**Round robot vacuum cleaner with lidar and an upward-looking camera**

**Who needs it and why**
- Households with hard floors, low carpets, pets and long hair, who want daily cleaning without being there.
- We sell it under our own brand and have it made under contract. We answer for returns, so wearing parts must be replaceable.
- A mid-priced product: cost matters, but not ahead of reliable cleaning.

**Volume**
- 500,000 a year.

**Size and mass**
- Body no more than 380 mm across (soft brushes aside) and 110 mm high, to get under furniture.
- No more than 4.2 kg, ready to run.

**Performance**
- 14.4 V battery supply, 55 W rated power.
- 2.5 hours on hard floor per charge, in the quiet setting.
- At least 1,800 Pa of suction.
- Holds at least 0.35 litre of dirt.
- Crosses door sills up to 18 mm high.
- Measures distances to walls of at least 5 m, all round.
- Stops at a touch of 5 N or less, and before a stair.
- Sweeps along skirting boards.

**Use**
- Indoors and dry, among dust and hair.
- Emptied without tools and without turning the robot over.
- Hair at the suction inlet can be cleared without tools.
- No screws visible from above.

**Must fit**
- Our existing dock, 20 V and 2.2 A. It touches two level contacts on the robot's rear, 82 mm wide and 4 mm high, centred 39 and 67 mm above the floor.
- Household appliance safety to IEC 60335-2-2.

**Maker**
- A plastics moulder with hand assembly lines.
- On the final line, screws can be driven only from straight above or straight below.
- Side slides in the moulds are to be few.

The designer's answer:

## What the brief comes down to

The robot weighs up to about 37 N at 3.8 kg. Three demands shape it.

- **Sill.** An 18 mm sill must be climbed by the driven wheels, and must not first be taken for an obstacle.
- **Energy.** Eight 18650 cells give 14.4 V × 5.2 Ah = 75 Wh. Over 2.5 hours that allows 30 W on average, well below the rated 55 W.
- **Height.** Bin, fan, battery and lidar share 110 mm, so they must stand beside each other as far as possible.

## Who stands where

| Choice | Chosen | Alternative | Why it loses |
|---|---|---|---|
| Lidar | above the fan, behind the bin | above the bin | bin roof at 77.5 mm + 34 mm of lidar = 111.5 mm, and the bin could not lift out |
| Emptying | bin lifts out under a hinged lid | drawer to the rear | fan and dock contacts lie in its way |
| Battery | 83 mm ahead of the axle | as far behind it | moves the centre of mass back by 0.42 × 166 / 3.8 = 18 mm, and the robot tips backward |
| Drive wheels | 70 mm | 50 mm | an 18 mm sill meets the smaller tyre 74° from its lowest point, against 61° |
| Lidar drive | motor beside it, with a belt | motor under the rotor | motor and plug would raise the turret to about 110 mm |

From front to rear come caster, battery with the main board above it, roller, bin, and fan with the lidar above it. The drive wheels stand on the centreline, so the robot turns on the spot. It measures 345 mm across and 96 mm over the turret.

The balance is close: fan and lidar behind the axle nearly offset the battery ahead of it. The load on the caster must be weighed on the first samples. If too little rests there, weight must move forward.

## Getting over the sill

The bumper's lower edge is 19 mm above the floor, so an 18 mm sill passes under it. It meets the fixed bottom cover, whose rim is bevelled from 15.5 up to 18.1 mm and lifts the nose.

At the tyre, the sill's edge lies √(35² − 17²) = 30.6 mm ahead of the axle. With half the weight on each wheel, that takes 18.6 N × 30.6 mm = 0.57 N m. The motor's current limit allows about 0.6 N m. Two rows of blocks, 2.5 mm deep, must hook the edge.

Each wheel hangs on a gearbox arm that pivots 55 mm behind the axle and drops through 33°. The axle falls 55.4 × (sin 37° − sin 4°) = 29 mm. The motor lies at the pivot, so its lead hardly moves. A tension spring presses the tyre down with about 12 N, for which it pulls 12 × 55.3 / 30.9 = 21 N. This is less than the wheel's share of the weight, so on flat floor the arm rests on its stop and the ride height stays fixed.

## Torque at each axis

| Axis | Needs | Motor and reduction | Carried by |
|---|---|---|---|
| Wheel | 0.25 N m at 82 rpm: 2.1 W | 6 W, spur gears 56:1 | 686 ball bearing, plain pilot in the cover |
| Roller | 0.05 N m at 1,250 rpm: 6.5 W | 15 W, spur gears 6.4:1 | 6801 and 693 ball bearings |
| Side brush | 0.03 N m at 300 rpm: 0.9 W | 2.5 W, spur gears 30:1 | plain bearings |
| Lidar | 0.004 N m at 300 rpm: 0.13 W | 0.4 W, belt 6.2:1 | 6805 ball bearing |
| Fan | 0.015 N m at 15,000 rpm: 24 W | 30 W, direct | bought blower |

Both wheels push with 2 × 0.25 / 0.035 = 14 N continuously. The tyre's middle overhangs the 686 bearing by 7 mm, which loads it with 18.6 × 23.9 / 16.9 = 26 N, little against its static rating of about 440 N.

## Dirt and air

The side brush reaches 43 mm beyond the body and throws dirt to the roller. The roller carries 44 bristle tufts, which a hard floor bends by 0.8 mm, and two soft blades that skim it. Its carrier pivots 52 mm ahead and floats 1.8 mm down and 3.6 mm up, so the bristles follow carpet and hard floor alike. A fixed roller would suit only one of them. A rubber bellows joins the moving carrier to the wall of the bin's well.

Air then passes a pleated filter, the blower and a foam silencer. Outside the blower, the tightest section is the vent field: 115 holes of 2 mm, or 361 mm². At an assumed 5 l/s the air leaves at 14 m/s, a dynamic pressure of 115 Pa out of the blower's 2,000.

## Sensing, power and leads

The lidar looks out between three posts, 4 mm wide, each of which blocks the laser over about 7° and, at another heading, part of the lens. The camera looks up through the lid. The bumper is a half ring with 4 mm of travel, two springs and two switches; slanted guide slots turn a side knock into travel. The front cliff sensors lie 26 mm ahead of the caster's contact point while it trails. Stopping from 0.3 m/s in 20 mm takes 2.3 m/s², which leaves 6 mm for reaction. Just after reversing, the caster still points forward and the lead is only 6 mm, so the robot must start off slowly. Two more cliff sensors look down at the rear, 146 mm behind the axle; without them the robot could back down a stair and fall on someone. At an edge turned 45° from square, 146 − 81 = 65 mm of that lead remain before a tyre gets there. Between about 61° and 73° a wheel reaches the edge before any cliff sensor, and only its drop switch then stops the drive; the rear pair must move outward, or a further pair be added.

Battery, motors, blower, scanner head, camera, sensors and switches are bought. Most leads run from the edges of the main board along the housings. Camera, keys and lidar have slack loops, so that they can be lifted before they are unplugged.

## Making half a million

| Pieces | Material | Process and what it asks |
|---|---|---|
| Chassis, deck | PC-ABS V0, around battery and board | injection moulded; 3 mm walls, draft |
| Bumper, lid, rear and bottom covers | ABS | injection moulded; the rear cover draws backward, so its vents need no slide |
| Turret cap, rear panel, hinges | PC-ABS | injection moulded; three slides for the cap's windows |
| Roller and side brush gear cases | PA6-GF30, for motor heat | injection moulded |
| Wheel gear cases; their covers | ABS; acetal | injection moulded |
| Gears | acetal against PA6 in every mesh | injection moulded; gates kept off the running faces |
| Bin and door | clear PC | injection moulded |
| Tyres, roller blades, brush arms | TPU | moulded over their cores; ribs key the tyre to its acetal hub |
| Bellows, guard lip, exhaust duct | EPDM | pressed |
| Wheel axles, caster pins | C10C steel | cold headed |
| Charging strips | phosphor bronze, nickel plated | stamped and formed |

## Building and servicing it

Wheel, roller, brush and lidar modules are built on the bench. Onto the chassis go sensors, fan, caster, modules and main board, then the bin and the rear cover. The deck follows, with lidar and lid already on it, and after it the bumper. Battery, bottom cover, roller and side brush go on from below. All screws on this line are vertical.

The lidar comes out from above with the lid open: two screws free its cap and four free the unit. A wheel module comes out only with the deck off, because its spring hooks on above the wheel's hood. As tyres wear, this stays open: the spring must come within reach from below, unless you agree to the longer repair.

## Verdict on each target

| Target | Verdict |
|---|---|
| 380 mm across, 110 mm high | met: 345 and 96 mm |
| 4.2 kg | met: 3.8 kg |
| Wearing parts replaceable | met for filter, roller, side brush and battery; tyres only with the deck off |
| 14.4 V, 55 W | voltage met; power to be tested, as all ratings together come to 65 W; the software must throttle the blower to keep within 55 W |
| 2.5 hours | to be tested; the average must stay below 30 W, for which the blower's quiet speed is to be worked out |
| 1,800 Pa | blower rated 2,000 Pa; leakage to be tested |
| 0.35 litre | volume met: about 0.4 litre; how much stays in with the inlet open is to be tested |
| 18 mm sill | to be tested; the bevel ends only 0.1 mm above the sill, and torque margin is only about 5 %; the bevel must reach higher, and the current limit rise if motor and gears bear it |
| 5 m range | scanner rated 6 m; met outside the posts' shadows, which the software must fill from scans taken as the robot turns; how far it has to turn is to be worked out |
| 5 N touch | to be tested; estimated at 2 to 4 N |
| Stairs | to be tested, forward and in reverse; when reversing at a slant to an edge, a wheel can reach it before any cliff sensor does, so their places must change and that be tested too |
| Skirting boards | met on the side brush's side only: it reaches 13.5 mm past the body's right flank, so walls must be kept on the right |
| Emptying without tools | met: the lid opens and the bin lifts out by hand, against 19 N, with the robot on its wheels |
| Clearing hair without tools | met: two latches free guard and roller; the side brush needs a screwdriver |
| No screws seen from above | met with the lid shut, which hides the turret cap's two screws |
| Dock contacts | met: 82 × 4 mm at 39 and 67 mm; charging at 16.8 V × 1.6 A = 27 W is within the dock's 44 W |
| IEC 60335-2-2 | to be tested |
| Vertical screws, few slides | screws met; slides met only in part: chassis, deck and bottom cover need none, but about a dozen other moulds do |
| Mid price | not costed; parts and labour are to be priced before release |
| 500,000 a year | not shown; cycle times and the number of moulds are to be worked out |

Also open: the wheel hubs overlap the gear case against hair but have no rubbing seal, which a long run in dust and hair must show to be enough, and the bin's inlet has no flap, so until it gets one it should be carried level.

Are slides in about a dozen moulds few enough for you, or shall we look for shapes that do without them, perhaps at the price of more parts?

design.py (build123d, millimetres) builds the pieces and their assembly, and ends with product, the parts list, where each made piece names the folder of its shop programs. Its other words: bodies: what moves as one, the first standing still; joins: how the copies of a body hold; joints: a tree, each at 0 in the pose drawn; after: joints that move first; stops: copies that meet at the end of a range; couples: gears, screws, belts and cables; followers: pushed along until they touch; rolls: how it runs on the floor; springs: their two ends; cables: drawn only; order: each copy with the way it comes from, and how far; show: about six seconds of the product at work; along: threaded on before the wire is fixed; bends: pressed aside as the other moves; limbs: a latch, tab or flap that bends as part of its piece; yearly: how many are made in a year; spec: the ratings, loads, sizes and flows of such a product; drives: what moves each axis. Part 1 of 4:

FILE: design.py
"""Round robot vacuum cleaner with lidar and upward camera. Forward is -y; the robot's left is +x."""
import math
from functools import cache
from itertools import accumulate

from build123d import *


# ---- Moulding and fastening
WALL, SKIN, BUMPER_T = 3, 2.5, 3.4  # chassis and deck; covers and partitions
THIN = 2  # carrier, ducts, gear cases
DRAFT, DEEP, SEAT, SHUT_OFF = 1, 0.6, 0.55, 3  # degrees; on tall walls; in press seats; where cavity and core meet
PLAY = 0.15  # a side, round moulded pivots
PILOT, CLEAR, BOSS = 2.3, 3.3, 6.2  # for thread-forming screws of 2.9
PILOT_S, CLEAR_S, BOSS_S = 1.75, 2.6, 4.8  # for thread-forming screws of 2.2
GRIP, GASKET_T, SQUEEZED_T = 0.1, 3, 2  # interference on a knurl, or a side on a crush rib; foam gaskets, free and fitted
SIDES = (1, -1)  # left, right


# ---- Outer form
RADIUS, HEIGHT = 172.5, 96
SKIRT_Z, RIM_Z, RIM_R = 19, 80, 164.3  # lower edge, top and inner edge of bumper and rear cover
GAP_Y = (9, 15)  # the bumper ends, the rear cover begins
BELLY_Z, BELLY_T, BELLY_FLAT, BELLY_R, BELLY_EDGE_Z = 10, 2.3, 140, 164.5, 16.3
LID_R, LID_Z, LID_T, SEAM = 157, 81, 2.4, 0.8
DECK_Z, LEDGE_Z, DECK_R, LEDGE_R = 78, 76, 149, 160
TURRET_Y, TURRET_R, TURRET_HOLE_R, SCAN_Z, POST_W = 95, 39.7, 45, (83, 90.5), 4
CAMERA_Y, CAMERA_D, GLASS_D, GLASS_T = -75, 24, 20, 1
PAD_Y, PAD_W, PAD_L, KEY_PITCH = -114, 19.6, 34, 18
NOTCH_W, NOTCH_DEEP = 20, 2  # for a finger, at the lid's front
VENT_ANGLE, VENT_Z, VENT_D, VENT_PITCH, VENT_ROWS, VENT_COLUMNS = 32, 53, 2, (5.2, 2.9), 11, 11
CONTACT_Z, CONTACT_HALF, CONTACT_W, CONTACT_T = (39, 67), 41, 4, 0.5
STRIP_T, STRIP_R, STRIP_SCREW_R, STRIP_ANGLES = 1.8, 164.8, 168, (14, 30, 61, 73, 88)
STRIP_BEVEL, BELLY_BEVEL, LAND = 2, 3, 0.5  # a sill lifts the nose by the bevels under the strip's and the bottom cover's edge: their widths, and the edge left above them
CLIFF_R, CLIFF_ANGLES, CLIFF_W, CLIFF_DEEP, CLIFF_Z = 154, (17.5, -17.5, 70, -70, 162, -162), 32, 12.4, 15.5
CLIFF_PANE, CLIFF_PANE_X, CLIFF_EYES = (9.6, 7.6, 1), 5.8, [(s * 4.5, -0.3) for s in SIDES]
COVER_SCREWS = [(s * x, y) for x, y in ((34, -114), (127, -41), (98, 98)) for s in SIDES]
COVER_SEAT_Z = 14.8
TYRE_GAP_Y = -33  # the bottom cover's edge before each tyre, which passes it as the wheel drops


# ---- Chassis
FLOOR_Z, FLOOR_R, FLOOR_REAR_R, FRONT_WALL_Z, RIB_Z = 22, 161, 168.8, 40, 55
FRONT_WALLS, SKIRTS = ((-96, -83), (-72, -65), (-25, -17), (-9, 9), (17, 25), (31, 96)), ((-95, -83), (-72, -65), (-29, 95))  # from, to: degrees from straight ahead
REAR_WALLS = ((96.5, 107), (121, 135), (225, 239), (253, 263.5))
RIBS = [(57, -104, 57, -160), (108, -55, 160, -55), (114, 76, 114, 130), (150, 12, 160, 12), (26, -104, 26, -160), (26, -118, 57, -118)]  # on both sides
LEFT_RIBS = [(72, -103, 130, -103), (100, -62, 100, -130), (118, -56, 118, -120), (88, -86, 140, -86), (85, -103, 85, -140), (135, -30, 160, -30), (72, 97, 140, 97)]
FLOOR_TOP, UNDER_DECK, LOW_Z = FLOOR_Z + WALL, DECK_Z - WALL, 12.7
BATTERY, BATTERY_Y, BATTERY_Z = (137, 37.6, 37.5), -82.65, 15  # 2 x 2 x 2 cells of IEC size 18650
BAY_X, BAY_Y, BAY_Z, CHIMNEY_X, CHIMNEY_Z = 106.3, (-60.3, 24.5), 46.4, 27, 66  # the roller module's bay
WELL_X, WELL_Y, WELL_FLOOR = 88.5, (-26.3, 50.3), 15  # the bin's well
SLOPE = 38.3  # y + z on the well's sloping front
GRILLE_X = 70
PLENUM = [(-66, 52.9), (66, 52.9), (66, 59), (16, 124), (-16, 124), (-66, 59)]
DECK_SCREWS = [(s * x, y) for x, y in ((57, -131), (118, -56), (114, 97)) for s in SIDES] + [(-22, 150)]
DECK_SEAT_Z = 62
REAR_SCREW_R, REAR_ANGLES = 157, (127, 180, -127)
GUIDE_PEGS, GUIDE_D, BUMP_TRAVEL, BUMP_ASIDE = [(s * x, y) for x, y in ((88, -127), (156, -23)) for s in SIDES], 5, 4, 2
BUMP_LIFT = 0.5  # the bumper hangs on the deck's ledge, and its strip slides this far under the pegs' shoulders
BUMP_SPRING, BUMP_SPRING_D, BUMP_SPRING_L = (74, -150, 31), 6, 16
BUMP_SWITCH, PUSHER_X, PUSHER_Y = (36, -150.8, 30), 32.5, -161
BUMP_STOP_X, BUMP_STOP_W = (22, 57), 2.4  # ribs in the nose, which meet the chassis before the switches' levers lie flat
WALL_SENSOR, WALL_SENSOR_SCREW = (-151.5, -34, 34), (-142, -34)
BIN_SENSOR, MAGNET = (79, 60, 40), (6, 2)
SPEAKER_R, SPEAKER_Z, SPEAKER_D = 160, 50, 28


# ---- Wheel modules
WHEEL_D, TYRE_W, TREAD_D, HUB_D, LUGS = 70, 18.8, 65, 59, 20
ARM_X, ARM_TILT, ARM_DROP = 129.5, 4, 33  # the motor's face; degrees
PLATE_T, CASE_DEEP, GEAR_COVER_T = 2, 12.8, 3  # along the motor's shaft from its face, in all three gearboxes
ARM_R, SLEEVE_L, SHIELD_D, TRUNNION_D, TRUNNION_L = 15.8, 27.5, 57, 8, 6.7
WHEEL_STAGES = ((0.5, 12, 27), (0.5, 13, 36), (0.6, 12, 42), (0.8, 12, 31))  # module, pinion, wheel: 56 to 1
SHIFT, BACKLASH = 0.3, 0.12  # profile shift; modules off each tooth
PIN_D, PIN_L, PIN_Z, GEAR_BORE, GEAR_ENDS = 2, 14, 0.9, 2.15, (2.25, 12.55)
PIN_BOSS_Z, GEAR_FOOT, OUTPUT_PIN_L, PIN_SLOT, DOWEL_D = 3.8, 4, 18, 0.25, 2.2  # the pins stand in bosses; that of the wheel's last stage lies outside, in the hollow of the hub
ARM_SCREWS, ARM_DOWELS = [(x, s * 13.6) for x in (11, 46.8) for s in SIDES], [(-12.9, 0), (28, 13.6), (28, -13.6)]
HORN_R, HORN_W, HORN_LEAN = 31.8, 7, 14  # the spring's lever
ARM_ROOF, WHEEL_ROOF = 55.7, 71.6
ARM_STOP_X, ARM_STOP_W = 8, 9  # the upper stop's middle from the motor's face, and its width: it bears on the gear case, clear of the hair shield
SPRING_D, SPRING_HOOK_Y, SPRING_EYE = 8, -17.5, 4.5
DROP_SWITCH = (142.3, 37.35)
CRADLE_SCREWS = [(98, 31.5), (98, 81), (128, 81)]
AXLE_D, AXLE_END, BEARING_Z, KNURL_L = 6, -17, -5.6, 5


# ---- Caster
CASTER_Y, CASTER_WELL_D, CASTER_D, CASTER_ROOF, CASTER_TOP = -131, 52.4, 49, 36, 50
CASTER_ROLL_D, CASTER_ROLL_W, TRAIL, STEM_D, CASTER_AXLE = 22, 20, 10, 4, (2.5, 35)


# ---- Roller module
ROLLER_Y, ROLLER_D, ROLLER_X, TUBE_D, TUBE_WALL, SLEEVE_D = -28, 39, (-82, 76.5), 16, 4.5, 20
BRISTLE_R, BLADE_R = 20.3, 19.5  # a hard floor bends the bristles by 0.8; the blades skim it
TUFT_PITCH, TUFTS_A_ROW, TUFT_D, TUFT_TIP_D, TUFT_ROOT_R = 7, 22, 2.8, 5.4, 5
BLADE_TWIST, BRISTLE_TWIST, WIRE_X, WIRE_D, WIRE_Z = 50, 100, (25, -31), 1, 6
TROUGH_R, TROUGH_X, CARRIER_Z, MOUTH_X, MOUTH_W = 20.7, (-88.3, 80), 16, -3, 82
CARRIER_PIVOT, CARRIER_ARM_X, STUB_D, FLOAT = (-80, 27), (76, 80), 6, (-2, 4)
CLAMP_SCREWS = [(87.5, -69), (78.5, -95)]
ROLLER_STAGES = ((0.5, 12, 37), (0.7, 13, 22), (0.7, 22, 27))  # 6.4 to 1
ROLLER_CASE_X, ROLLER_CASE_R, ROLLER_LEAN, DRIVE_SQUARE = 84, 13.8, 23, 6
ROLLER_CASE_SCREWS, ROLLER_DOWELS = [(x, s * 12.6) for x in (4, 24) for s in SIDES], [(-10.9, 0), (14, 12.6)]
ROLLER_CASE_EARS = [(33, s * 17.2) for s in SIDES]
CAP_D, CAP_X, IDLE_PIN = 18, (-94, -85), (3, 16)
GUARD_X, GUARD_Y, GUARD_T, GUARD_SPLIT = 103.7, (-52.6, 13), 1.8, 10
GUARD_SWING = 1  # more room in the bottom cover behind the guard, whose foot swings back as the carrier rises
OPENING_X, OPENING_Y = (-86, 79), (-47, -7)
LATCH_X, HOOK_X, SKID_X = (35, -41), (17, -23), (83, -90.5)
LATCH_Y, LATCH_T, LATCH_SPAN, LATCH_TOP, LATCH_BARB_Z, LATCH_BITE = (2.8, 8.8), 1.5, 7.5, 19.6, 11.5, 0.8
LIP_TABS, LIP_TAB_W, NOZZLE_T = [-78, -59, -40, -21.5, -3, 15.5, 34, 53, 72], 8, 1.6
GUARD_CHANNELS = ((88, 95), (-100.5, -94.5))
MOUTH_H, THROAT_FOLD, LIP_W, LIP_PRELOAD = 14.2, 3, 7, 0.6  # the bellows behind the roller


# ---- Side brush
BRUSH_AT, BRUSH_RING_D, BRUSH_HUB_D, BRUSH_ARM_R, BRUSH_R, BRUSH_TURN = (-115, -87), 32, 25, 42, 71, 218
BRUSH_STAGES = (*WHEEL_STAGES[:2], (0.6, 12, 58))  # 30 to 1
BRUSH_HEADING, BRUSH_CASE_R, BRUSH_SQUARE = 133, (13.5, 20.3), 5.6
BRUSH_EARS, BRUSH_SCREWS = [(17, 20.5), (67.4, 0)], [(x, s * y) for x, y in ((4.5, 13.2), (30, 17.4)) for s in SIDES]
BRUSH_DOWELS = [(-10.6, 0), (17, -15.3)]


# ---- Bin and air path
BIN_X, BIN_Y, BIN_Z, BIN_T = 87, (-25, 48.3), (15, 77.5), 1.8  # it holds 0.42 l
DOOR_PIVOT, DOOR_ROD_R, DOOR_PIN, DOOR_FOOT, DOOR_OPEN = (-22.6, 73.1), 2.4, (2, 10), 15.5, 94.5
CATCH_Y, CATCH_TIP, CATCH_W, CATCH_T, CATCH_BITE = 42, 48.8, 18, 1.6, 0.8
GRIP_X, GRIP_LONG, GRIP_FLOOR = (1, 9, 31), 24, 65  # the handle: its web, its flange, the finger wells beside it
DETENT_Y, DETENT_W, DETENT_T, DETENT_Z, DETENT_BITE, DETENT_SWING = 10, 8.6, 1.7, 60, 0.8, 5  # two fingers of the deck keep the bin down with 19 N
SEAL_T, SEAL_GAP, SEAL_W = 1.5, 1, 3  # the door's foam seal, free and fitted
INLET_GASKET = ((94, 27.5), (84, 17.5))  # outside, inside
FILTER, FILTER_Z = (136, 10, 36), 45
FAN_AT, FAN_Z, FAN_H, FAN_HEADING, FAN_EYE, IMPELLER_D = (0, 104), 29, 19, 142, 34, 60
FAN_OUTLET, FAN_EARS, FAN_EAR_Z = (38, 19, 42), [(-35, -32), (47, -3)], 38  # in the fan's own plan
DUCT_SCREWS = [(s * 57, 80) for s in SIDES]
FOAM, FOAM_R, FOAM_Z = (66, 8, 42), 159, 46.5


LIDAR_Z, ROTOR_R, ROTOR_Z, ROTOR_TOP, LIDAR_BEARING_Z = 62, 35, 73.5, 93.2, 65.5
EYE_X, EYE_Z, EYE = 15.5, 87, (16, 8.6)
BELT_D, BELT_Z, PULLEY_D, ROTOR_PULLEY_D = 1.5, 68.2, 10, 62
LIDAR_MOTOR, LIDAR_EARS, CAP_EARS = (46, -22), [(s * x, y) for x, y in ((54, -4), (26, 30)) for s in SIDES], [(s * 33, -37) for s in SIDES]  # from the turret's centre
EAR_R, CAP_TONGUE = 3.6, (12, 2)  # the cap's tongue: its width, and its lap under the rear panel
CUP_Z = 73  # floor of the deck's pockets for the rear panel


# ---- Lid hinges and boards
HINGE_X, HINGE_Y, HINGE_Z, HINGE_W, HINGE_PIN, HOOK_R, LID_OPEN = 76, 110, 75.5, 24, 4, (16.5, 20.5), 92
PANEL_SCREWS = [(s * x, y) for x, y in ((HINGE_X + 18, 100), (HINGE_X - 18, 100), (42, 143)) for s in SIDES]  # on both sides of each hinge, which the panel stops
PCB_T, BOARD_Z, KEY_BOARD_Z, CAMERA_SEAT_Z, CAMERA_SCREW_X = 1.6, 59.5, 66.9, 70, 17
BOARD_X, BOARD_Y = (-70, 112), (-65, -80, -123, -133, -148)  # the main board's edges
BOARD_OUTLINE = [(BOARD_X[0], BOARD_Y[0]), (38, BOARD_Y[0]), (38, BOARD_Y[1]), (BOARD_X[1], BOARD_Y[1]), (BOARD_X[1], -105), (92, BOARD_Y[2]), (48, BOARD_Y[2]), (48, BOARD_Y[3]), (24, BOARD_Y[3]), (24, BOARD_Y[4]),
                 (-24, BOARD_Y[4]), (-24, BOARD_Y[3]), (-48, BOARD_Y[3]), (-48, BOARD_Y[2]), (BOARD_X[0], BOARD_Y[2])]
BOARD_SCREWS = [(54, -91), (-58, -101), (18, -142), (-18, -142)]
BATTERY_SOCKET, BATTERY_PITCH = (45.5, -115), 3.96  # JST VH, under the board: the plug is pushed straight up, with its latch toward the pocket's free side
PLUG_POCKET, BATTERY_HATCH = (39.5, 68, -124.3, -98), (40.2, 55, -123.6, -106.4)  # beside the battery's bay, and open like it under the bottom cover
PROCESSOR_AT, PROCESSOR, SINK_H, SINK_L = (-38, -107), (26, 28, 3), 7.6, 23
ANTENNA, ANTENNA_AT, COAX_AT = (20, 12, 0.4), (-134.5, 47), (-8, 11.7)  # (x, z) on a rib of the chassis, away from metal; the module's U.FL socket
WIFI_LAMP, RESET_KEY, LIGHT_GUIDE_D = (35, -110), (35, -118), 3
MOTOR_LEAD_Y = -47
KEY_BOARD, KEY_SCREWS = (44, 36), [(17.5, 11), (-17.5, -11)]  # about the pad's centre


# ---- Sizes that follow
def sin(degrees):
    return math.sin(math.radians(degrees))


def cos(degrees):
    return math.cos(math.radians(degrees))


def tan(degrees):
    return math.tan(math.radians(degrees))


def polar(r, degrees, about=(0, 0)):
    return about[0] + r * cos(degrees), about[1] + r * sin(degrees)


def on_rim(r, degrees):
    """A place at r from the centre, so many degrees from straight ahead toward the left."""
    return r * sin(degrees), -r * cos(degrees)


def shafts(stages):
    """Places of a gearbox's shafts along its line of centres; the motor's is 0."""
    return [0, *accumulate(m * (a + b) / 2 for m, a, b in stages)]


WHEEL_SHAFTS, ROLLER_SHAFTS, BRUSH_SHAFTS = shafts(WHEEL_STAGES), shafts(ROLLER_STAGES), shafts(BRUSH_STAGES)
CASE_TOP = CASE_DEEP + GEAR_COVER_T
PIVOT_Y, PIVOT_Z = WHEEL_SHAFTS[-1] * cos(ARM_TILT), WHEEL_D / 2 + WHEEL_SHAFTS[-1] * sin(ARM_TILT)
HORN_X = ARM_X + CASE_DEEP + GEAR_COVER_T / 2
HORN_Y, SPRING_Z = PIVOT_Y + HORN_R * sin(HORN_LEAN), PIVOT_Z + HORN_R * cos(HORN_LEAN)
SPRING_L = round(HORN_Y - SPRING_HOOK_Y - 2 * SPRING_EYE)
ROLLER_Z = ROLLER_D / 2
DECK_REAR_R = RIM_R - 0.2  # the deck drops in past the rear cover, whose lead is plugged in before
LID_UNDER, STRIP_TOP = LID_Z - LID_T, SKIRT_Z + STRIP_T
TURRET = (0, TURRET_Y)
POST_ANGLES = (270, 30, 150)  # the turret cap's three posts
CAP_SCREWS, LIDAR_SCREWS = ([(x, y + TURRET_Y) for x, y in ears] for ears in (CAP_EARS, LIDAR_EARS))
STRIP_SCREWS = [on_rim(STRIP_SCREW_R, s * a) for a in STRIP_ANGLES for s in SIDES]
REAR_SCREWS = [on_rim(REAR_SCREW_R, a) for a in REAR_ANGLES]
CLIFF_EAR = 10.5  # the screw lies so far inboard of the window's middle
KEY_Z = KEY_BOARD_Z + PCB_T
PAD_PIVOT_Z, PAD_STUB = KEY_Z + 1.35, 2.5

# Frames of the modules. In a gearbox, z runs along the motor's shaft from its face, and x toward the output.
ARM = {s: Plane((s * ARM_X, PIVOT_Y, PIVOT_Z), (0, -cos(ARM_TILT), -sin(ARM_TILT)), (s, 0, 0)).location for s in SIDES}
ROLLER_BOX = Plane((ROLLER_CASE_X, ROLLER_Y - ROLLER_SHAFTS[-1] * sin(ROLLER_LEAN), ROLLER_Z + ROLLER_SHAFTS[-1] * cos(ROLLER_LEAN)), (0, sin(ROLLER_LEAN), -cos(ROLLER_LEAN)), (1, 0, 0)).location
BRUSH_BOX = Plane((*polar(-BRUSH_SHAFTS[-1], BRUSH_HEADING, BRUSH_AT), FLOOR_TOP + CASE_TOP), (*polar(1, BRUSH_HEADING), 0), (0, 0, -1)).location
FAN = Location((*FAN_AT, FAN_Z), (0, 0, FAN_HEADING))
CLIFFS = [Location((*on_rim(CLIFF_R, a), 0), (0, 0, a)) for a in CLIFF_ANGLES]  # -y is outward
CLIFF_LEADS = [tuple((c * Pos(math.copysign(7, a), 0)).position)[:2] for c, a in zip(CLIFFS, CLIFF_ANGLES)]
SPEAKER_WALL = Location((*on_rim(SPEAKER_R, 180 - VENT_ANGLE), 0), (0, 0, -VENT_ANGLE))  # +y is outward
EXHAUST_MOUTH = Location((*on_rim(FOAM_R, VENT_ANGLE - 180), 0), (0, 0, VENT_ANGLE))
THROAT = Plane((MOUTH_X, ROLLER_Y, ROLLER_Z), (1, 0, 0), (0, 1, 1))  # z points from the roller's axis into the bin
THROAT_Z = (SLOPE - ROLLER_Y - ROLLER_Z) * sin(45)
DOOR_SLOPE, DOOR_Z = SLOPE + SQUEEZED_T / sin(45), THROAT_Z + SQUEEZED_T
MAGNET_AT = (BIN_SENSOR[0], BIN_SENSOR[2] + THIN + 2)  # (x, z), before the Hall sensor
SIDE_VIEW, FRONT_VIEW = Plane.YZ, Plane.XZ  # sketches in (y, z) that run along +x; in (x, z) along -y


def at(frame, x=0, y=0, z=0):
    """The point of a frame, in the product's coordinates."""
    return tuple((frame * Location((x, y, z))).position)


def both(points):
    return [(s * x, *rest) for x, *rest in points for s in SIDES]


# ---- Outlines and features
def poly(points, r=0):
    """An outline through points (x, y) or (x, y, radius); r rounds the corners that name none."""
    face = Face(Wire.make_polygon([p[:2] for p in points]))
    for x, y, *own in points:
        if radius := own[0] if own else r:
            face = face.fillet_2d(radius, [face.vertices().sort_by_distance((x, y, 0))[0]])
    return face


def rect(x0, x1, y0, y1, r=0):
    return poly([(x0, y0), (x1, y0), (x1, y1), (x0, y1)], r)


def oblong(w, h, r=0, x=0, y=0):
    return rect(x - w / 2, x + w / 2, y - h / 2, y + h / 2, r)


def disc(d, x=0, y=0):
    return Face(Wire.make_circle(d / 2, Plane((x, y, 0))))


def shape(*steps):
    """An outline of lines and arcs: a step is the next point, or [a point on the arc, its end]."""
    edges, here = [], steps[0]
    for step in (*steps[1:], steps[0]):
        if isinstance(step, list):
            edges.append(Edge.make_three_point_arc(here, *step))
            here = step[1]
        elif math.dist(here, step) > 1e-6:
            edges.append(Edge.make_line(here, step))
            here = step
    return Face(Wire(edges))


def link(a, ra, b, rb=None):
    """Two circles and the tangents between them."""
    rb = rb or ra
    way, open_ = math.degrees(math.atan2(b[1] - a[1], b[0] - a[0])), math.degrees(math.acos((ra - rb) / math.dist(a, b)))
    return shape(polar(ra, way + open_, a), [polar(ra, way + 180, a), polar(ra, way - open_, a)], polar(rb, way - open_, b), [polar(rb, way, b), polar(rb, way + open_, b)])


def saddle(y, z, d, mouth):
    """A slot with a round end about (y, z), which opens with draft toward the height mouth."""
    way = 1 if mouth < z else -1
    wide = d / 2 + abs(mouth - z) * tan(DRAFT)
    return shape((y - wide, mouth), (y - d / 2, z), [(y, z + way * d / 2), (y + d / 2, z)], (y + wide, mouth))


def prism(outline, z0, z1, draft=0, on=Plane.XY):
    """The outline at z0, extruded to z1; its sides lean in by the draft."""
    solid = Solid.extrude(outline.faces()[0].moved(Location((0, 0, z0))), (0, 0, z1 - z0))
    if draft:
        sides = [f for f in solid.faces() if abs(f.normal_at().Z) < 0.01]
        solid = solid.draft(sides, Plane((0, 0, z0), z_dir=(0, 0, z1 - z0)), draft)
    return solid.moved(on if isinstance(on, Location) else on.location)


def pegs(places, d, z0, z1, draft=DRAFT, on=Plane.XY):
    """Round bosses or holes, d across at z0."""
    return [prism(disc(d, *p[:2]), z0, z1, draft, on) for p in places]


def pilots(places, d, mouth, end, on=Plane.XY):
    """Cored holes for thread-forming screws."""
    return pegs(places, d, mouth, end, DEEP, on)


def crush_ribs(d, z0, z1, centre=(0, 0), bore=True):
    """Six ribs in a bore or on a spigot, which a bearing's ring of diameter d presses flat."""
    return pegs([polar(d / 2 + (0.6 - GRIP) * (1 if bore else -1), a, centre) for a in range(0, 360, 60)], 1.2, z0, z1, 0)


def turned(outline, start=0, arc=360, centre=(0, 0)):
    """An outline in (r, z), revolved about the upright through centre."""
    section = outline.moved(Plane((*centre, 0), (cos(start), sin(start), 0), (sin(start), -cos(start), 0)).location)
    return Solid.revolve(section, arc, Axis((*centre, 0), (0, 0, 1)))


def box(x0, x1, y0, y1, z0, z1):
    return prism(rect(x0, x1, y0, y1), z0, z1)


def paired(*solids):
    """Features of the left side, and their mirror images on the right."""
    return [s for solid in solids for s in (solid, solid.mirror(Plane.YZ))]


def pad(*solids):
    add([s for item in solids for s in (item if isinstance(item, list) else [item])])


def pocket(*solids):
    add([s for item in solids for s in (item if isinstance(item, list) else [item])], mode=Mode.SUBTRACT)


def over_slope(level):
    """All that lies behind and above the plane y + z = level."""
    return prism(poly([(-60, level + 60), (60, level - 60), (200, level - 60), (200, level + 60)]), -120, 120, on=SIDE_VIEW)


def gear_outline(module, teeth, shift):
    """Involute teeth of 20 degrees, each flank as one arc; a tooth points along +x."""
    pitch = module * teeth / 2
    base, tip, root = pitch * cos(20), pitch + module * (1 + shift), pitch - module * (1.25 - shift)
    involute = lambda r: math.degrees(math.tan(a := math.acos(base / max(r, base))) - a)
    half = lambda r: math.degrees((math.pi / 2 + 2 * shift * tan(20) - BACKLASH) / teeth) + involute(pitch) - involute(r)
    foot = base if base > root + 0.1 * module else root
    middle, steps = (foot + tip) / 2, []
    for a in (360 * k / teeth for k in range(teeth)):
        steps += [polar(root, a - half(root)), polar(foot, a - half(foot)), [polar(middle, a - half(middle)), polar(tip, a - half(tip))],
                  polar(tip, a + half(tip)), [polar(middle, a + half(middle)), polar(foot, a + half(foot))], polar(root, a + half(root))]
    return shape(*steps)


# ---- The skin
def rim_steps(foot, wall):
    """Outer and inner line of the white wall that bumper and rear cover share, from the height foot up and down again."""
    return [(RADIUS, foot), (RADIUS - 0.5, 71), [(170.6, 76.6), (166.5, RIM_Z - 0.2)], (RIM_R, RIM_Z + 0.1), (RIM_R, 78.2), (166.3, 77.8), [(171.1 - wall, 74.8), (RADIUS - 0.5 - wall, 70)]]


def horseshoe(section, end=GAP_Y[0]):
    """A section swept round the front half; its ends run on straight, and flare by the draft."""
    arc = turned(section, 180 + DRAFT, 180 - 2 * DRAFT)
    last = section.moved(Plane((0, 0, 0), (cos(DRAFT), -sin(DRAFT), 0), (-sin(DRAFT), -cos(DRAFT), 0)).location)
    return [arc, *paired(Solid.extrude(last, Vector(sin(DRAFT), cos(DRAFT), 0) * (end + RADIUS * sin(DRAFT))))]


BUMPER_BOSS_Z = 26.5
WALL_WINDOW = link((WALL_SENSOR[1] - 6, WALL_SENSOR[2] + 6), 5, (WALL_SENSOR[1] + 6, WALL_SENSOR[2] + 6))


@cache
def bumper_wall():
    with BuildPart() as wall:
        pad(horseshoe(shape(*rim_steps(STRIP_TOP, BUMPER_T), (RADIUS - BUMPER_T, STRIP_TOP))))
    return wall.part


def make_bumper():
    x, y, z = BUMP_SPRING
    with BuildPart() as bumper:
        add(bumper_wall())
        inside = prism(disc(2 * RADIUS - 3), STRIP_TOP, 60)
        seats = paired(prism(disc(BUMP_SPRING_D + 1.4, x, z), -y, 160, -DRAFT, FRONT_VIEW) & inside,  # for the springs
                       prism(oblong(2.4, 7, 0, PUSHER_X, BUMP_SWITCH[2] + 2.9), -PUSHER_Y, 170, -DRAFT, FRONT_VIEW) & inside)  # press the switches
        reach = lambda x: math.sqrt(FLOOR_R ** 2 - (x - BUMP_STOP_W / 2) ** 2) + BUMP_TRAVEL
        stops = paired(*(prism(oblong(BUMP_STOP_W, 8, 0, x, z + 0.5), reach(x), 170, -DRAFT, FRONT_VIEW) & inside for x in BUMP_STOP_X))
        pad(seats, stops, pegs(both([(x, z)]), 4.2, -y, -y - 8, 2, FRONT_VIEW), pegs(STRIP_SCREWS, BOSS_S + 0.2, STRIP_TOP, BUMPER_BOSS_Z, -DRAFT))
        pocket(pilots(STRIP_SCREWS, 1.6, STRIP_TOP, BUMPER_BOSS_Z), prism(WALL_WINDOW, -160, -RADIUS - 1, 0, SIDE_VIEW))  # the wall sensor's window
    return bumper.part


def make_wall_window():
    with BuildPart() as window:
        add(prism(WALL_WINDOW, -160, -RADIUS - 1, 0, SIDE_VIEW))
        add(bumper_wall(), mode=Mode.INTERSECT)
    return window.part


def make_bumper_trim():
    """The bumper's inner frame; its top flange slides on the deck's ledge."""
    r, foot = RADIUS - BUMPER_T - 0.5, WALL_SENSOR[2] + 13
    with BuildPart() as trim:
        pad(horseshoe(poly([(LID_R - 0.5, LEDGE_Z), (164.8, LEDGE_Z), (r - 2.4, 70), (r - 2, foot), (r + 0.2, foot), (r - 0.05, 70), (166.3, 77.8), (RIM_R, 78.2), (LID_R - 0.5, 77.5)]), GAP_Y[0] - 3))
    return trim.part


def make_bumper_strip():
    edge = RADIUS - 0.2
    with BuildPart() as strip:
        pad(horseshoe(poly([(STRIP_R, SKIRT_Z), (edge - STRIP_BEVEL, SKIRT_Z), (edge, STRIP_TOP - LAND), (edge, STRIP_TOP), (STRIP_R, STRIP_TOP)])))
        inside = prism(disc(2 * STRIP_SCREW_R), SKIRT_Z, STRIP_TOP)
        (x0, y0), _, (x1, y1), _ = GUIDE_PEGS
        pad(paired(prism(link((x0, y0), 7.5, (x0, y0 - 24)), SKIRT_Z, STRIP_TOP) & inside, prism(rect(x1 - 7.5, RADIUS + 2, y1 - 10, y1 + 6, 2), SKIRT_Z, STRIP_TOP) & inside))  # guide tongues
        slot = poly([(0, -0.2), *both([(BUMP_ASIDE, 0.2 - BUMP_TRAVEL)])]).outer_wire().offset_2d(GUIDE_D / 2 + 0.2)  # its flanks centre the bumper, and turn a knock from the side into travel
        pocket([prism(Face(slot), SKIRT_Z, STRIP_TOP, on=Pos(*peg)) for peg in GUIDE_PEGS])
        with Locations(*[Location((x, y, SKIRT_Z), (180, 0, 0)) for x, y in STRIP_SCREWS]):
            CounterSinkHole(1.15, 2.05, 3, 90)
    return strip.part


def vent_holes():
    """Two fields of staggered holes with round ends, as (x, z)."""
    along, up = VENT_PITCH
    middle, reach = RADIUS * sin(VENT_ANGLE), along * VENT_COLUMNS / 2
    grid = [((c + r % 2 / 2) * along, r * up) for r in range(-(VENT_ROWS // 2), VENT_ROWS // 2 + 1) for c in range(-VENT_COLUMNS, VENT_COLUMNS)]
    return both([(middle + u, VENT_Z + v) for u, v in grid if (u / reach) ** 4 + (v / (up * VENT_ROWS / 2 + 1)) ** 4 < 1])


def make_rear_cover():
    start = math.degrees(math.asin(GAP_Y[1] / RADIUS))
    with BuildPart() as cover:
        add(turned(shape(*rim_steps(SKIRT_Z + 0.7, SKIN), (RADIUS - SKIN, FLOOR_Z - 0.2), (165.2, FLOOR_Z - 0.8), (165.2, SKIRT_Z), (168, SKIRT_Z)), start, 180 - 2 * start))
        inside = prism(disc(2 * RADIUS - 3), SKIRT_Z, FLOOR_TOP)
        pad([prism(oblong(10, 2.1, 0, x, FLOOR_Z - 1.25), 5 - y, -RADIUS, -DEEP, FRONT_VIEW) & inside for x, y in REAR_SCREWS])  # tabs under the chassis
        pocket(pegs(REAR_SCREWS, CLEAR, SKIRT_Z, FLOOR_TOP, 0), pegs(vent_holes(), VENT_D, -110, -RADIUS, 0, FRONT_VIEW),
               [prism(oblong(1, CONTACT_W, 0, s * (CONTACT_HALF - 0.5), z), -160, -RADIUS, 0, FRONT_VIEW) for s in SIDES for z in CONTACT_Z])
    return cover.part


CONTACT_R, CONTACT_BEND, CONTACT_LEG = RADIUS - 0.15, 1.5, 6.5  # inner radius of the face, of the bends; the legs


def contact_corner():
    """Centre of the bend between a charging strip's face and its leg, and its angle from the rear."""
    angle = math.degrees(math.asin((CONTACT_HALF - CONTACT_T - CONTACT_BEND) / (CONTACT_R - CONTACT_BEND)))
    return polar(CONTACT_R - CONTACT_BEND, 90 - angle), angle


def make_charging_strip():
    (x, y), angle = contact_corner()
    flip = lambda p: (-p[0], p[1])
    lines = []
    for t in (0, CONTACT_T):
        r = CONTACT_BEND + t
        lines.append([(x + r, y - CONTACT_LEG), (x + r, y), polar(r, 45 - angle / 2, (x, y)), polar(r, 90 - angle, (x, y)), (0, CONTACT_R + t)])
    (a, b, c, d, e), (A, B, C, D, E) = lines
    with BuildPart() as strip:
        add(prism(shape(a, b, [c, d], [e, flip(d)], [flip(c), flip(b)], flip(a), flip(A), flip(B), [flip(C), flip(D)], [E, D], [C, B], A), -CONTACT_W / 2, CONTACT_W / 2))
    return strip.part


def top_plate():
    """Lid and rear panel are cut from one disc, whose edge falls away gently."""
    with BuildPart() as plate:
        add(turned(shape((0, LID_UNDER), (LID_R, LID_UNDER), (LID_R, LID_Z - 1.4), [(LID_R - 0.3, LID_Z - 0.8), (LID_R - 1, LID_Z - 0.5)], [(LID_R - 11, LID_Z - 0.12), (LID_R - 21, LID_Z)], (0, LID_Z))))
        pocket(pegs([TURRET], 2 * TURRET_HOLE_R, 70, 90, 0))
    return plate.part


def stadium(w, length, y=PAD_Y):
    return link((0, y - (length - w) / 2), w / 2, (0, y + (length - w) / 2))


HINGE_FOOT_Y, HINGE_FOOT_T, HINGE_KEY_Y = (72, 92), 3.6, 79


def make_lid():
    notch_r = (NOTCH_W ** 2 / 4 + NOTCH_DEEP ** 2) / 2 / NOTCH_DEEP
    with BuildPart() as lid:
        add(top_plate())
        pocket(box(-170, 170, TURRET_Y - SEAM / 2, 170, 70, 90), pegs([(0, CAMERA_Y)], CAMERA_D + 1, 70, 90, 0), prism(stadium(PAD_W + 4.6, PAD_L + 5), 70, 90),
               pegs([(0, -LID_R - notch_r + NOTCH_DEEP)], 2 * notch_r, 70, 90, 0))
        pad(pegs(both([(45, -135), (125, -40), (120, 70)]), 5, LID_UNDER, DECK_Z),  # rest on the deck
            paired(prism(oblong(HINGE_W, 1.4, 0, HINGE_X, HINGE_KEY_Y), LID_UNDER, LID_UNDER - 1)))  # locate the hinges
    return lid.part


def make_rear_panel():
    with BuildPart() as panel:
        add(top_plate())
        pocket(prism(poly([(-170, 70), (TURRET_Y + SEAM / 2, 70), (TURRET_Y + SEAM / 2, LID_Z - 0.4), (TURRET_Y + SEAM / 2 + 1, LID_Z + 0.6), (-170, LID_Z + 0.6)]), -170, 170, on=SIDE_VIEW))
        pad(prism(oblong(CAP_TONGUE[0] + 4, 3, 0, 0, TURRET_Y + TURRET_HOLE_R + 1.7), LID_UNDER, DECK_Z + 0.05))  # keeps the turret cap's tongue down
        pad(pegs(PANEL_SCREWS, BOSS_S, LID_UNDER, CUP_Z), paired(prism(rect(HINGE_X - 22, HINGE_X + 22, TURRET_Y + SEAM / 2, HINGE_Y - 3), LID_UNDER, DECK_Z)),  # bosses; pads that stop the open lid
            [prism(oblong(2.4, 3.6, 0, s * HINGE_X + t * (HINGE_W / 2 + 1.8), HINGE_Y), LID_UNDER, HINGE_Z + HINGE_PIN / 2 + PLAY) for s in SIDES for t in SIDES])  # keep the hinge pins down
        pocket(pilots(PANEL_SCREWS, PILOT_S, CUP_Z, LID_UNDER + 0.2))
    return panel.part


def make_lid_hinge():
    """A swan neck that swings round the rear panel's edge."""
    r0, r1 = HOOK_R
    under, (y0, y1) = LID_UNDER - HINGE_Z, (y - HINGE_Y for y in HINGE_FOOT_Y)
    edge = Vector(TURRET_Y + SEAM / 2 - HINGE_Y, DECK_Z - HINGE_Z)
    stop = math.degrees(math.atan2(edge.Y, edge.X) + math.asin(((r1 - r0) / 2 + 0.2) / edge.length)) + LID_OPEN  # opened, the spoke meets the panel
    first = 180 - math.degrees(math.asin((under - 0.5) / r0))
    with BuildPart() as hinge:
        neck = shape(polar(r0, first), [polar(r0, 220), polar(r0, stop)], polar(r1, stop), [polar(r1, 220), polar(r1, first + 2)])
        foot = rect(y0, y1 + 1.7, under - HINGE_FOOT_T, under) - oblong(1.6, 2.2, 0, HINGE_KEY_Y - HINGE_Y, under)
        pad([prism(part, 0, s * HINGE_W / 2, DEEP) for part in (neck, link((0, 0), (r1 - r0) / 2 + 0.2, polar((r0 + r1) / 2 - 0.3, stop)), foot) for s in SIDES],
            prism(disc(HINGE_PIN), -HINGE_W / 2 - 3, HINGE_W / 2 + 3))
    return hinge.part


def scan_windows():
    """The three openings between the turret cap's posts."""
    z0, z1 = SCAN_Z
    windows = []
    for a in POST_ANGLES:
        sector = poly([polar(POST_W / 2 / sin(60), a + 60), polar(POST_W / 2, a + 90, polar(120, a)), polar(240, a + 60), polar(POST_W / 2, a + 30, polar(120, a + 120))])
        window = prism(sector, z0 - 5, z1 + 5) & turned(poly([(TURRET_R - 10, z0 + 0.5), (TURRET_R + 60, z0 - 3), (TURRET_R + 60, z1 + 3), (TURRET_R - 10, z1 - 0.5)]))
        windows.append(window.fillet(2, [e for e in window.edges() if e.geom_type != GeomType.CIRCLE and e.length > 20]))
    return windows


def cap_wings(grow=0):
    """The outlines under the lid by which the cap closes the deck over the lidar's motor and front ears; about the turret's centre."""
    return [link((0, 0), 24 + grow, LIDAR_MOTOR, 14 + grow), *(link((0, -2), 4.4 + grow, ear, EAR_R + 0.4 + grow) for ear in LIDAR_EARS[:2])]


def cap_ears(grow=0):
    return [link((0, 0), 8 + grow, ear, 3.6 + grow) for ear in CAP_EARS]


def make_turret_cap():
    """It comes off from above: with the lid open, two screws out, it slides from under the rear panel."""
    r, foot, (wide, lap) = TURRET_R, TURRET_HOLE_R - 0.7, CAP_TONGUE
    with BuildPart() as cap:
        add(turned(shape((0, HEIGHT), [(r / 2, HEIGHT - 0.1), (r - 2.2, HEIGHT - 0.4)], [(r - 0.7, HEIGHT - 1), (r - 0.1, HEIGHT - 2.5)], (r + 0.2, 81.6), [(r + 0.7, 80.6), (r + 1.7, 80.2)], (foot - 0.9, 80.2), (foot, 79), (foot, DECK_Z),
                         (r - 1.7, DECK_Z), (r - 2, HEIGHT - 2.8), (r - 2.7, HEIGHT - 2.1), (0, HEIGHT - 1.9))))
        inside = prism(disc(2 * (foot - THIN)), DECK_Z - THIN, DECK_Z)
        pad([prism(wing, DECK_Z - THIN, DECK_Z) - inside for wing in cap_wings() + cap_ears()], box(-wide / 2, wide / 2, foot - THIN - 0.4, TURRET_HOLE_R + lap, DECK_Z - THIN, DECK_Z))
        pocket(scan_windows())
        with Locations(*[(x, y, DECK_Z) for x, y in CAP_EARS]):
            CounterSinkHole(1.15, 2.05, 3, 90)
    return cap.part


def make_button_pad():
    """One cap that rocks on two stubs and presses either key."""
    top, foot = LID_Z - 0.2, KEY_Z + 1
    with BuildPart() as button:
        add(prism(stadium(PAD_W + 0.2, PAD_L + 0.2, 0), foot, top, DEEP))
        fillet(button.faces().sort_by(Axis.Z)[-1].edges(), 0.5)
        pad(prism(disc(PAD_STUB, 0, PAD_PIVOT_Z), -PAD_W / 2 - 3, PAD_W / 2 + 3, 0, SIDE_VIEW))
        pocket(prism(stadium(PAD_W - 3, PAD_L - 3, 0), KEY_Z, top - 1.6, DEEP))
        pad(pegs([(0, s * KEY_PITCH / 2) for s in SIDES], 2.6, top - 1.6, KEY_Z + 5))
    return button.part


def make_camera_bezel():
    top, foot = LID_Z - 0.1, CAMERA_SEAT_Z - THIN
    with BuildPart() as bezel:
        pad(prism(disc(CAMERA_D + 0.4), foot, top, DRAFT), prism(link((-CAMERA_SCREW_X, 0), 4, (CAMERA_SCREW_X, 0)), foot, CAMERA_SEAT_Z, DRAFT))
        pocket(prism(disc(CAMERA_D - 3.2), foot, top - 2.7, DRAFT), prism(disc(GLASS_D + 0.3), top, top - GLASS_T - 0.1), prism(disc(10), foot, top), pegs(both([(CAMERA_SCREW_X, 0)]), CLEAR_S, foot, top, 0))
    return bezel.part


def belly(lift=0, rim=((BELLY_R, BELLY_EDGE_Z),)):
    """The solid above the bottom cover's outer face: flat, then a cone, with a dish and a mound round the side brush."""
    top = 30
    with BuildPart() as solid:
        add(turned(poly([(0, BELLY_Z), (BELLY_FLAT, BELLY_Z, 20), *rim, (BELLY_R, top), (0, top)])))
        pocket(turned(poly([(0, 8), (76, 8), (64, BELLY_Z + 2.3), (0, BELLY_Z + 2.3)]), centre=BRUSH_AT))
        pad(turned(poly([(0, 10.4), (18, 10.4), (34, 11.6), (44, 17), (44, 20), (0, 20)]), centre=BRUSH_AT) & prism(disc(2 * BELLY_R), 0, top))
    return solid.part.moved(Location((0, 0, lift)))


def cliff_outline(grow=0):
    """A cliff window in its own frame: round toward the middle, and along the rim outward."""
    w, deep, r = CLIFF_W / 2 + grow, CLIFF_DEEP / 2 + grow, 9 + grow
    edge = CLIFF_R + deep + (8 if grow > 0 else 0)
    corner = CLIFF_R - math.sqrt(edge ** 2 - w ** 2)
    return shape((w, corner), (w, deep - r), [polar(r, 45, (w - r, deep - r)), (w - r, deep)], (r - w, deep), [polar(r, 135, (r - w, deep - r)), (-w, deep - r)], (-w, corner), [(0, CLIFF_R - edge), (w, corner)])


def guard_outline(grow=0, behind=0):
    x, (y0, y1) = GUARD_X + grow, (GUARD_Y[0] - grow, GUARD_Y[1] + grow + behind)
    return [(x, y0), (x, y1), (-x, y1), (-x, y0 + 10.5), (-x + 21, y0)]


GUARD_EARS, EAR_Y = ((81, GUARD_X), (-GUARD_X, -88)), 17


def make_bottom_cover():
    inner, slope = BELLY_Z + BELLY_T, (BELLY_EDGE_Z - BELLY_Z) / (BELLY_R - BELLY_FLAT)
    bevel = (BELLY_R - BELLY_BEVEL, BELLY_EDGE_Z - BELLY_BEVEL * slope), (BELLY_R, BELLY_EDGE_Z + BELLY_T - LAND)
    wheel_gap = poly([(108.8, TYRE_GAP_Y), (132.3, TYRE_GAP_Y), (132.3, -12), (146, -12), (148.3, 0), (148.3, 47), (143, 53), (108.8, 53)], 1)
    flap = Location((*on_rim(150, 150), 0), (0, 0, 150))
    with BuildPart() as cover:
        add(belly(rim=bevel))
        pocket(belly(BELLY_T))
        pocket((prism(oblong(19, 24, 2), 0, 30, on=flap) - prism(oblong(17, 22, 1), 0, 30, on=flap)) - belly(0.4))
        pad([p & belly(1) for p in pegs(COVER_SCREWS, 11.6, BELLY_Z, COVER_SEAT_Z + THIN)],
            [prism(oblong(1.6, 30, 0, x, BATTERY_Y), inner - 0.5, BATTERY_Z) for x in (-36, 0, 48)])  # under the battery
        pocket(paired(prism(wheel_gap, 0, 30)), prism(poly(guard_outline(1.1, GUARD_SWING), 1), 0, 30), [prism(rect(x0 - 1.1, x1 + 1.1, 0, EAR_Y + 1.8, 1), 0, 30) for x0, x1 in GUARD_EARS],
               pegs([(0, CASTER_Y)], CASTER_WELL_D, 0, 30, 0), pegs([BRUSH_AT], BRUSH_RING_D + 1, 0, 30, 0), [prism(cliff_outline(0.6), 0, 30, on=c) for c in CLIFFS],
               pegs(COVER_SCREWS, 8.1, BELLY_Z - 1, COVER_SEAT_Z), pegs(COVER_SCREWS, CLEAR, 0, 30, 0), prism(oblong(96, 27, 4, 0, 50), 0, BELLY_Z + 0.3))  # recess for the rating label
    return cover.part


def make_cliff_holder():
    """Opaque: emitter and receiver each stand in a tube of their own, behind a pane of their own."""
    wide, deep, thick = CLIFF_PANE
    with BuildPart() as holder:
        pad(prism(cliff_outline(), FLOOR_Z, CLIFF_Z, DRAFT), prism(link((0, 4), 3.4, (0, CLIFF_EAR)), FLOOR_Z, FLOOR_Z - THIN))
        pocket(prism(cliff_outline(-1.4), FLOOR_Z, CLIFF_Z + THIN, DRAFT), pegs([(0, CLIFF_EAR)], CLEAR_S, CLIFF_Z, FLOOR_Z, 0))
        pad(pegs(CLIFF_EYES, 6, CLIFF_Z + THIN, FLOOR_Z - 2.6))
        pocket(pegs(CLIFF_EYES, 3.4, CLIFF_Z, FLOOR_Z, 0), [prism(oblong(wide + 0.1, deep + 0.1, 2, s * CLIFF_PANE_X, CLIFF_EYES[0][1]), CLIFF_Z, CLIFF_Z + thick) for s in SIDES])
    return holder.part


def make_cliff_window():
    wide, deep, thick = CLIFF_PANE
    with BuildPart() as window:
        with BuildSketch():
            RectangleRounded(wide, deep, 2)
        extrude(amount=thick)
    return window.part


def hinge_slots():
    return paired(box(HINGE_X - HINGE_W / 2 - 0.3, HINGE_X + HINGE_W / 2 + 0.3, HINGE_FOOT_Y[0] - 1.5, HINGE_Y + 5, 60, 90))


def ring_walls(r, thick, z0, z1, spans):
    """Curved walls whose outer face has the radius r at z0, each between two angles from straight ahead; they taper toward z1."""
    lean = abs(z1 - z0) * tan(DEEP)
    ring = turned(poly([(r - thick, z0), (r, z0), (r - lean, z1), (r - thick + lean, z1)]))
    return [ring & prism(poly([(0, 0), *(on_rim(250, a + (b - a) * k / 3) for k in range(4))]), z0, z1, DEEP) for a, b in spans]

def lidar_hatch():
    """The way through the deck by which the lidar is lowered onto its four seats, and the recesses of the cap's ears and tongue."""
    outlines = [disc(2 * ROTOR_R + 2.4), *cap_wings(0.2), *(link((0, 0), EAR_R + 0.9, ear, EAR_R + 0.3) for ear in LIDAR_EARS[2:])]
    return [*(prism(outline, LIDAR_Z, 90, -DEEP, Pos(*TURRET)) for outline in outlines), *(prism(ear, DECK_Z - THIN, 90, on=Pos(*TURRET)) for ear in cap_ears(0.3)),
            prism(rect(-CAP_TONGUE[0] / 2 - 0.3, CAP_TONGUE[0] / 2 + 0.3, 0, TURRET_HOLE_R + CAP_TONGUE[1] + 0.8), UNDER_DECK - 1, 90, on=Pos(*TURRET))]


def lidar_cups():
    return pegs(LIDAR_SCREWS, 2 * EAR_R + 6.4, UNDER_DECK, LIDAR_Z - THIN, SHUT_OFF)


def shaft_skirt():
    """It comes down on the rim of the roller motor's shaft, and shuts the roller's dirt away from the boards; the motor's lead passes through its notch."""
    x0, x1, y0, y1, t = CHIMNEY_X - 2.2, BAY_X + 2.2, BAY_Y[0] - 2.7, -16.8, 1.7
    front, side, wheel_hood = WELL_Y[0] - WALL + 0.2, WELL_X + WALL - 0.2, -39.2
    plan = poly([(x0, front), (x0, y0), (x1, y0), (x1, wheel_hood), (x1 - t, wheel_hood), (x1 - t, y0 + t), (x0 + t, y0 + t), (x0 + t, front)])
    return [prism(plan, UNDER_DECK, CHIMNEY_Z + 0.1, DEEP) - prism(oblong(8, 3.4, 0, x0, MOTOR_LEAD_Y), CHIMNEY_Z, CHIMNEY_Z + 1.7), prism(rect(side, BAY_X - 0.1, y1 - t, y1), UNDER_DECK, CHIMNEY_Z + 0.1, DEEP)]


def bin_detent():
    """A finger that hangs beside the bin; its nose bears on the bin's ridge."""
    x, z, nose = WELL_X, DETENT_Z, RIDGE_X - DETENT_BITE
    side = poly([(x + 0.15, UNDER_DECK), (x, z + 3.6), (nose, z + 0.2), (nose, z - 0.4), (nose + 1.4, z - 1.8), (x + DETENT_T - 0.05, z - 1.8), (x + DETENT_T + 0.12, UNDER_DECK)])
    return prism(side, -DETENT_Y - DETENT_W, DETENT_W - DETENT_Y, on=FRONT_VIEW) & prism(oblong(20, DETENT_W, 0, x, DETENT_Y), UNDER_DECK, 50, SHUT_OFF)


def make_deck():
    ledge = [(0, UNDER_DECK), (DECK_R - 1, UNDER_DECK), (DECK_R + 1.5, LEDGE_Z - WALL), (LEDGE_R, LEDGE_Z - WALL), (LEDGE_R, LEDGE_Z), (DECK_R + 2.5, LEDGE_Z), (DECK_R, DECK_Z), (0, DECK_Z)]
    keys = [(x, PAD_Y + y) for x, y in KEY_SCREWS]
    camera, cups = both([(CAMERA_SCREW_X, CAMERA_Y)]), PANEL_SCREWS
    with BuildPart() as deck:
        add(turned(poly(ledge)))
        pocket(box(-170, 170, GAP_Y[1], 170, 60, 90))
        pad(prism(disc(2 * DECK_REAR_R), UNDER_DECK, DECK_Z) & box(-170, 170, GAP_Y[1], 170, 60, 90))
        pad(pegs(DECK_SCREWS, BOSS + 0.3, UNDER_DECK, DECK_SEAT_Z + THIN), shaft_skirt(), pegs(keys, BOSS_S + 0.2, UNDER_DECK, KEY_Z),
            pegs(camera, BOSS_S + 0.2, UNDER_DECK, CAMERA_SEAT_Z), pegs(cups, BOSS_S + 3.8, UNDER_DECK, CUP_Z - 1.8),  # posts and pockets
            prism(stadium(PAD_W + 3.6, PAD_L + 4), DECK_Z, LID_Z - 0.3),  # the buttons' bezel
            paired(prism(oblong(2.6, 7, 0, PAD_W / 2 + 1.9, PAD_Y), UNDER_DECK, KEY_Z, DEEP), prism(oblong(HINGE_W + 11, 9, 1, HINGE_X, HINGE_Y), UNDER_DECK, HINGE_Z - 4, DRAFT),
                   prism(rect(29.2, 30.8, -142, -34), UNDER_DECK, 72.5), prism(rect(30, 122, -82.8, -81.2), UNDER_DECK, 73.5), prism(rect(96, 136, 83.2, 84.8), UNDER_DECK, 72.5)))  # saddles and ribs
        pad(lidar_cups(), pegs(LIDAR_SCREWS, BOSS, LIDAR_Z - THIN, LIDAR_Z - 8), pegs(CAP_SCREWS, BOSS_S + 0.4, UNDER_DECK, DECK_Z - 7.5))  # seats of the lidar and its cap
        pad(ring_walls(LEDGE_R, WALL, LEDGE_Z - WALL, FRONT_WALL_Z + 0.3, SKIRTS), ring_walls(LEDGE_R, WALL, LEDGE_Z - WALL, 44, [(-63, -43)]), pegs([WIFI_LAMP, RESET_KEY], 6, UNDER_DECK, 67))  # the wall behind the bumper; tubes for the light guide and for a pin
        pad(paired(prism(oblong(2.6, 4, 0, BUMP_SWITCH[0] + 2, BUMP_SWITCH[1] - 1.7), LEDGE_Z - WALL, BUMP_SWITCH[2] + SWITCH_T + 0.3, DEEP)))  # keep the bumper's switches on their pegs
        pocket(prism(rect(-WELL_X, WELL_X, *WELL_Y, 3), 60, 90), lidar_hatch(), pegs([(0, CAMERA_Y)], CAMERA_D + 0.5, 60, 90, 0), hinge_slots(),
               prism(stadium(PAD_W + 0.8, PAD_L + 1.2), 60, 90), prism(saddle(PAD_Y, PAD_PIVOT_Z + 0.2, PAD_STUB + 0.2, 60), -14, 14, on=SIDE_VIEW),
               paired(prism(saddle(HINGE_Y, HINGE_Z + PLAY, HINGE_PIN + 2 * PLAY, 90), HINGE_X - HINGE_W / 2 - 3.4, HINGE_X + HINGE_W / 2 + 3.4, on=SIDE_VIEW)),
               pilots(DECK_SCREWS, PILOT, DECK_SEAT_Z + THIN, UNDER_DECK), pilots(LIDAR_SCREWS, PILOT, LIDAR_Z, LIDAR_Z - 8), pilots(CAP_SCREWS, 1.6, DECK_Z - THIN, DECK_Z - 7.5), pilots(keys, PILOT_S, KEY_Z, UNDER_DECK), pilots(camera, PILOT_S, CAMERA_SEAT_Z, DECK_Z - 1.1),
               pegs(cups, BOSS_S + 0.5, DECK_Z, CUP_Z), pegs(cups, CLEAR_S, 60, 90, 0),
               pegs([WIFI_LAMP], LIGHT_GUIDE_D - GRIP, 60, 90, 0), pegs([WIFI_LAMP], LIGHT_GUIDE_D + 1.2, DECK_Z - 1, 90, 0), pegs([WIFI_LAMP], LIGHT_GUIDE_D + 0.3, 60, UNDER_DECK, 0), pegs([RESET_KEY], 2, 60, 90, 0),
               prism(poly([(WELL_Y[1] - 1, UNDER_DECK + 0.4), (WELL_Y[1], UNDER_DECK + 0.4), (WELL_Y[1] + 1.8, DECK_Z + 0.1), (WELL_Y[1] - 1, DECK_Z + 0.1)]), -GRILLE_X - 2, GRILLE_X + 2, on=SIDE_VIEW))  # leads the filter's gasket in
        pad(paired(bin_detent()))
    return deck.part


def lower_rooms(wall=0):
    """The bays that open downward. With wall: the hoods over them, from the floor up."""
    foot = FLOOR_Z if wall else LOW_Z - 0.2
    grow = wall - (foot - LOW_Z + 0.2) * tan(DEEP)
    room = lambda x0, x1, y0, y1, top, r=1.5: prism(rect(x0 - grow, x1 + grow, y0 - grow, y1 + grow, r + wall), foot, top + wall, DEEP)
    pivot_y, pivot_z = CARRIER_PIVOT
    half = BATTERY[1] / 2 + 0.85
    return [room(-69.5, 69.5, BATTERY_Y - half, BATTERY_Y + half, BATTERY_Z + BATTERY[2] + 0.3), room(*PLUG_POCKET, BATTERY_Z + BATTERY[2] + 0.3),
            prism(disc(CASTER_WELL_D + 2 * grow, 0, CASTER_Y), foot, CASTER_ROOF + wall, DEEP),
            *paired(room(73.2, CARRIER_ARM_X[1] + 1.2, pivot_y - 6, BAY_Y[0] + 6, pivot_z + 10),  # the carrier's arm
                    room(BAY_X + SKIN, 132.6, -37, 44, WHEEL_ROOF),  # the tyre
                    room(128, 148.3, -18, PIVOT_Y + 17.5, ARM_ROOF),  # the arm
                    room(WELL_X + 2.2, 134, PIVOT_Y - 17.5, PIVOT_Y + 17.5, ARM_ROOF))]  # its motor


def bay_rooms():
    """The roller module's bay under the well's slope, with an open shaft for its motor and gearbox."""
    foot, (y0, y1) = LOW_Z - 0.2, BAY_Y
    well = prism(rect(-WELL_X - 2.4, WELL_X + 2.4, WELL_Y[0] - SKIN, 60), CHIMNEY_Z + 1, foot - 1, DEEP) & over_slope(SLOPE - SKIN / sin(45))
    bay = prism(rect(-BAY_X, BAY_X, y0, y1), foot, BAY_Z, DEEP).fuse(
        prism(rect(1 - WELL_X, WELL_X - 1, WELL_Y[0] + 0.7, 0), foot, CHIMNEY_Z, DEEP),
        prism(poly([(CHIMNEY_X, y0 - 1.2), (BAY_X, y0 - 1.2), (BAY_X, -19), (82, -19), (82, WELL_Y[0] - 2), (CHIMNEY_X, WELL_Y[0] - 2)]), foot, CHIMNEY_Z + 0.5, DEEP))
    return bay.clean() - well


def pivot_slots(mouth=FLOOR_Z - 1):
    """Upper halves of the bearings of the roller carrier and of the wheel arms' trunnions."""
    return paired(prism(saddle(*CARRIER_PIVOT, STUB_D + 2 * PLAY, mouth), CARRIER_ARM_X[1], 87, on=SIDE_VIEW),
                  prism(saddle(PIVOT_Y, PIVOT_Z, TRUNNION_D + 2 * PLAY, mouth), 146, ARM_X + CASE_TOP + TRUNNION_L + 0.3, on=SIDE_VIEW))


def sleeve_room():
    return prism(disc(2 * ARM_R + 0.1, PIVOT_Y, PIVOT_Z), ARM_X - SLEEVE_L - 0.3, ARM_X, on=SIDE_VIEW)


def module_posts():
    """Bosses on the floor for screws from above: (x, y, top)."""
    return [*(at(BRUSH_BOX, x, y, PLATE_T) for x, y in BRUSH_EARS), *(at(FAN, x, y, FAN_EAR_Z - FAN_Z) for x, y in FAN_EARS), (*WALL_SENSOR_SCREW, WALL_SENSOR[2]), BIN_SENSOR]


def rib(x0, y0, x1, y1):
    """It steps down where it passes under the deck's wall."""
    outer, inner, low = (FLOOR_REAR_R if y0 > 20 else FLOOR_R) - WALL / 2, LEDGE_R - WALL - 1, FRONT_WALL_Z - 0.5
    reach = turned(poly([(0, FLOOR_Z), (outer, FLOOR_Z), (outer - 0.3, low), (inner, low), (inner - 0.3, RIB_Z), (0, RIB_Z)]))
    return prism(rect(x0 - 1.2, x1 + 1.2, min(y0, y1) - 1.2, max(y0, y1) + 1.2), FLOOR_Z + 1, RIB_Z if y0 < 20 else low, DEEP) & reach
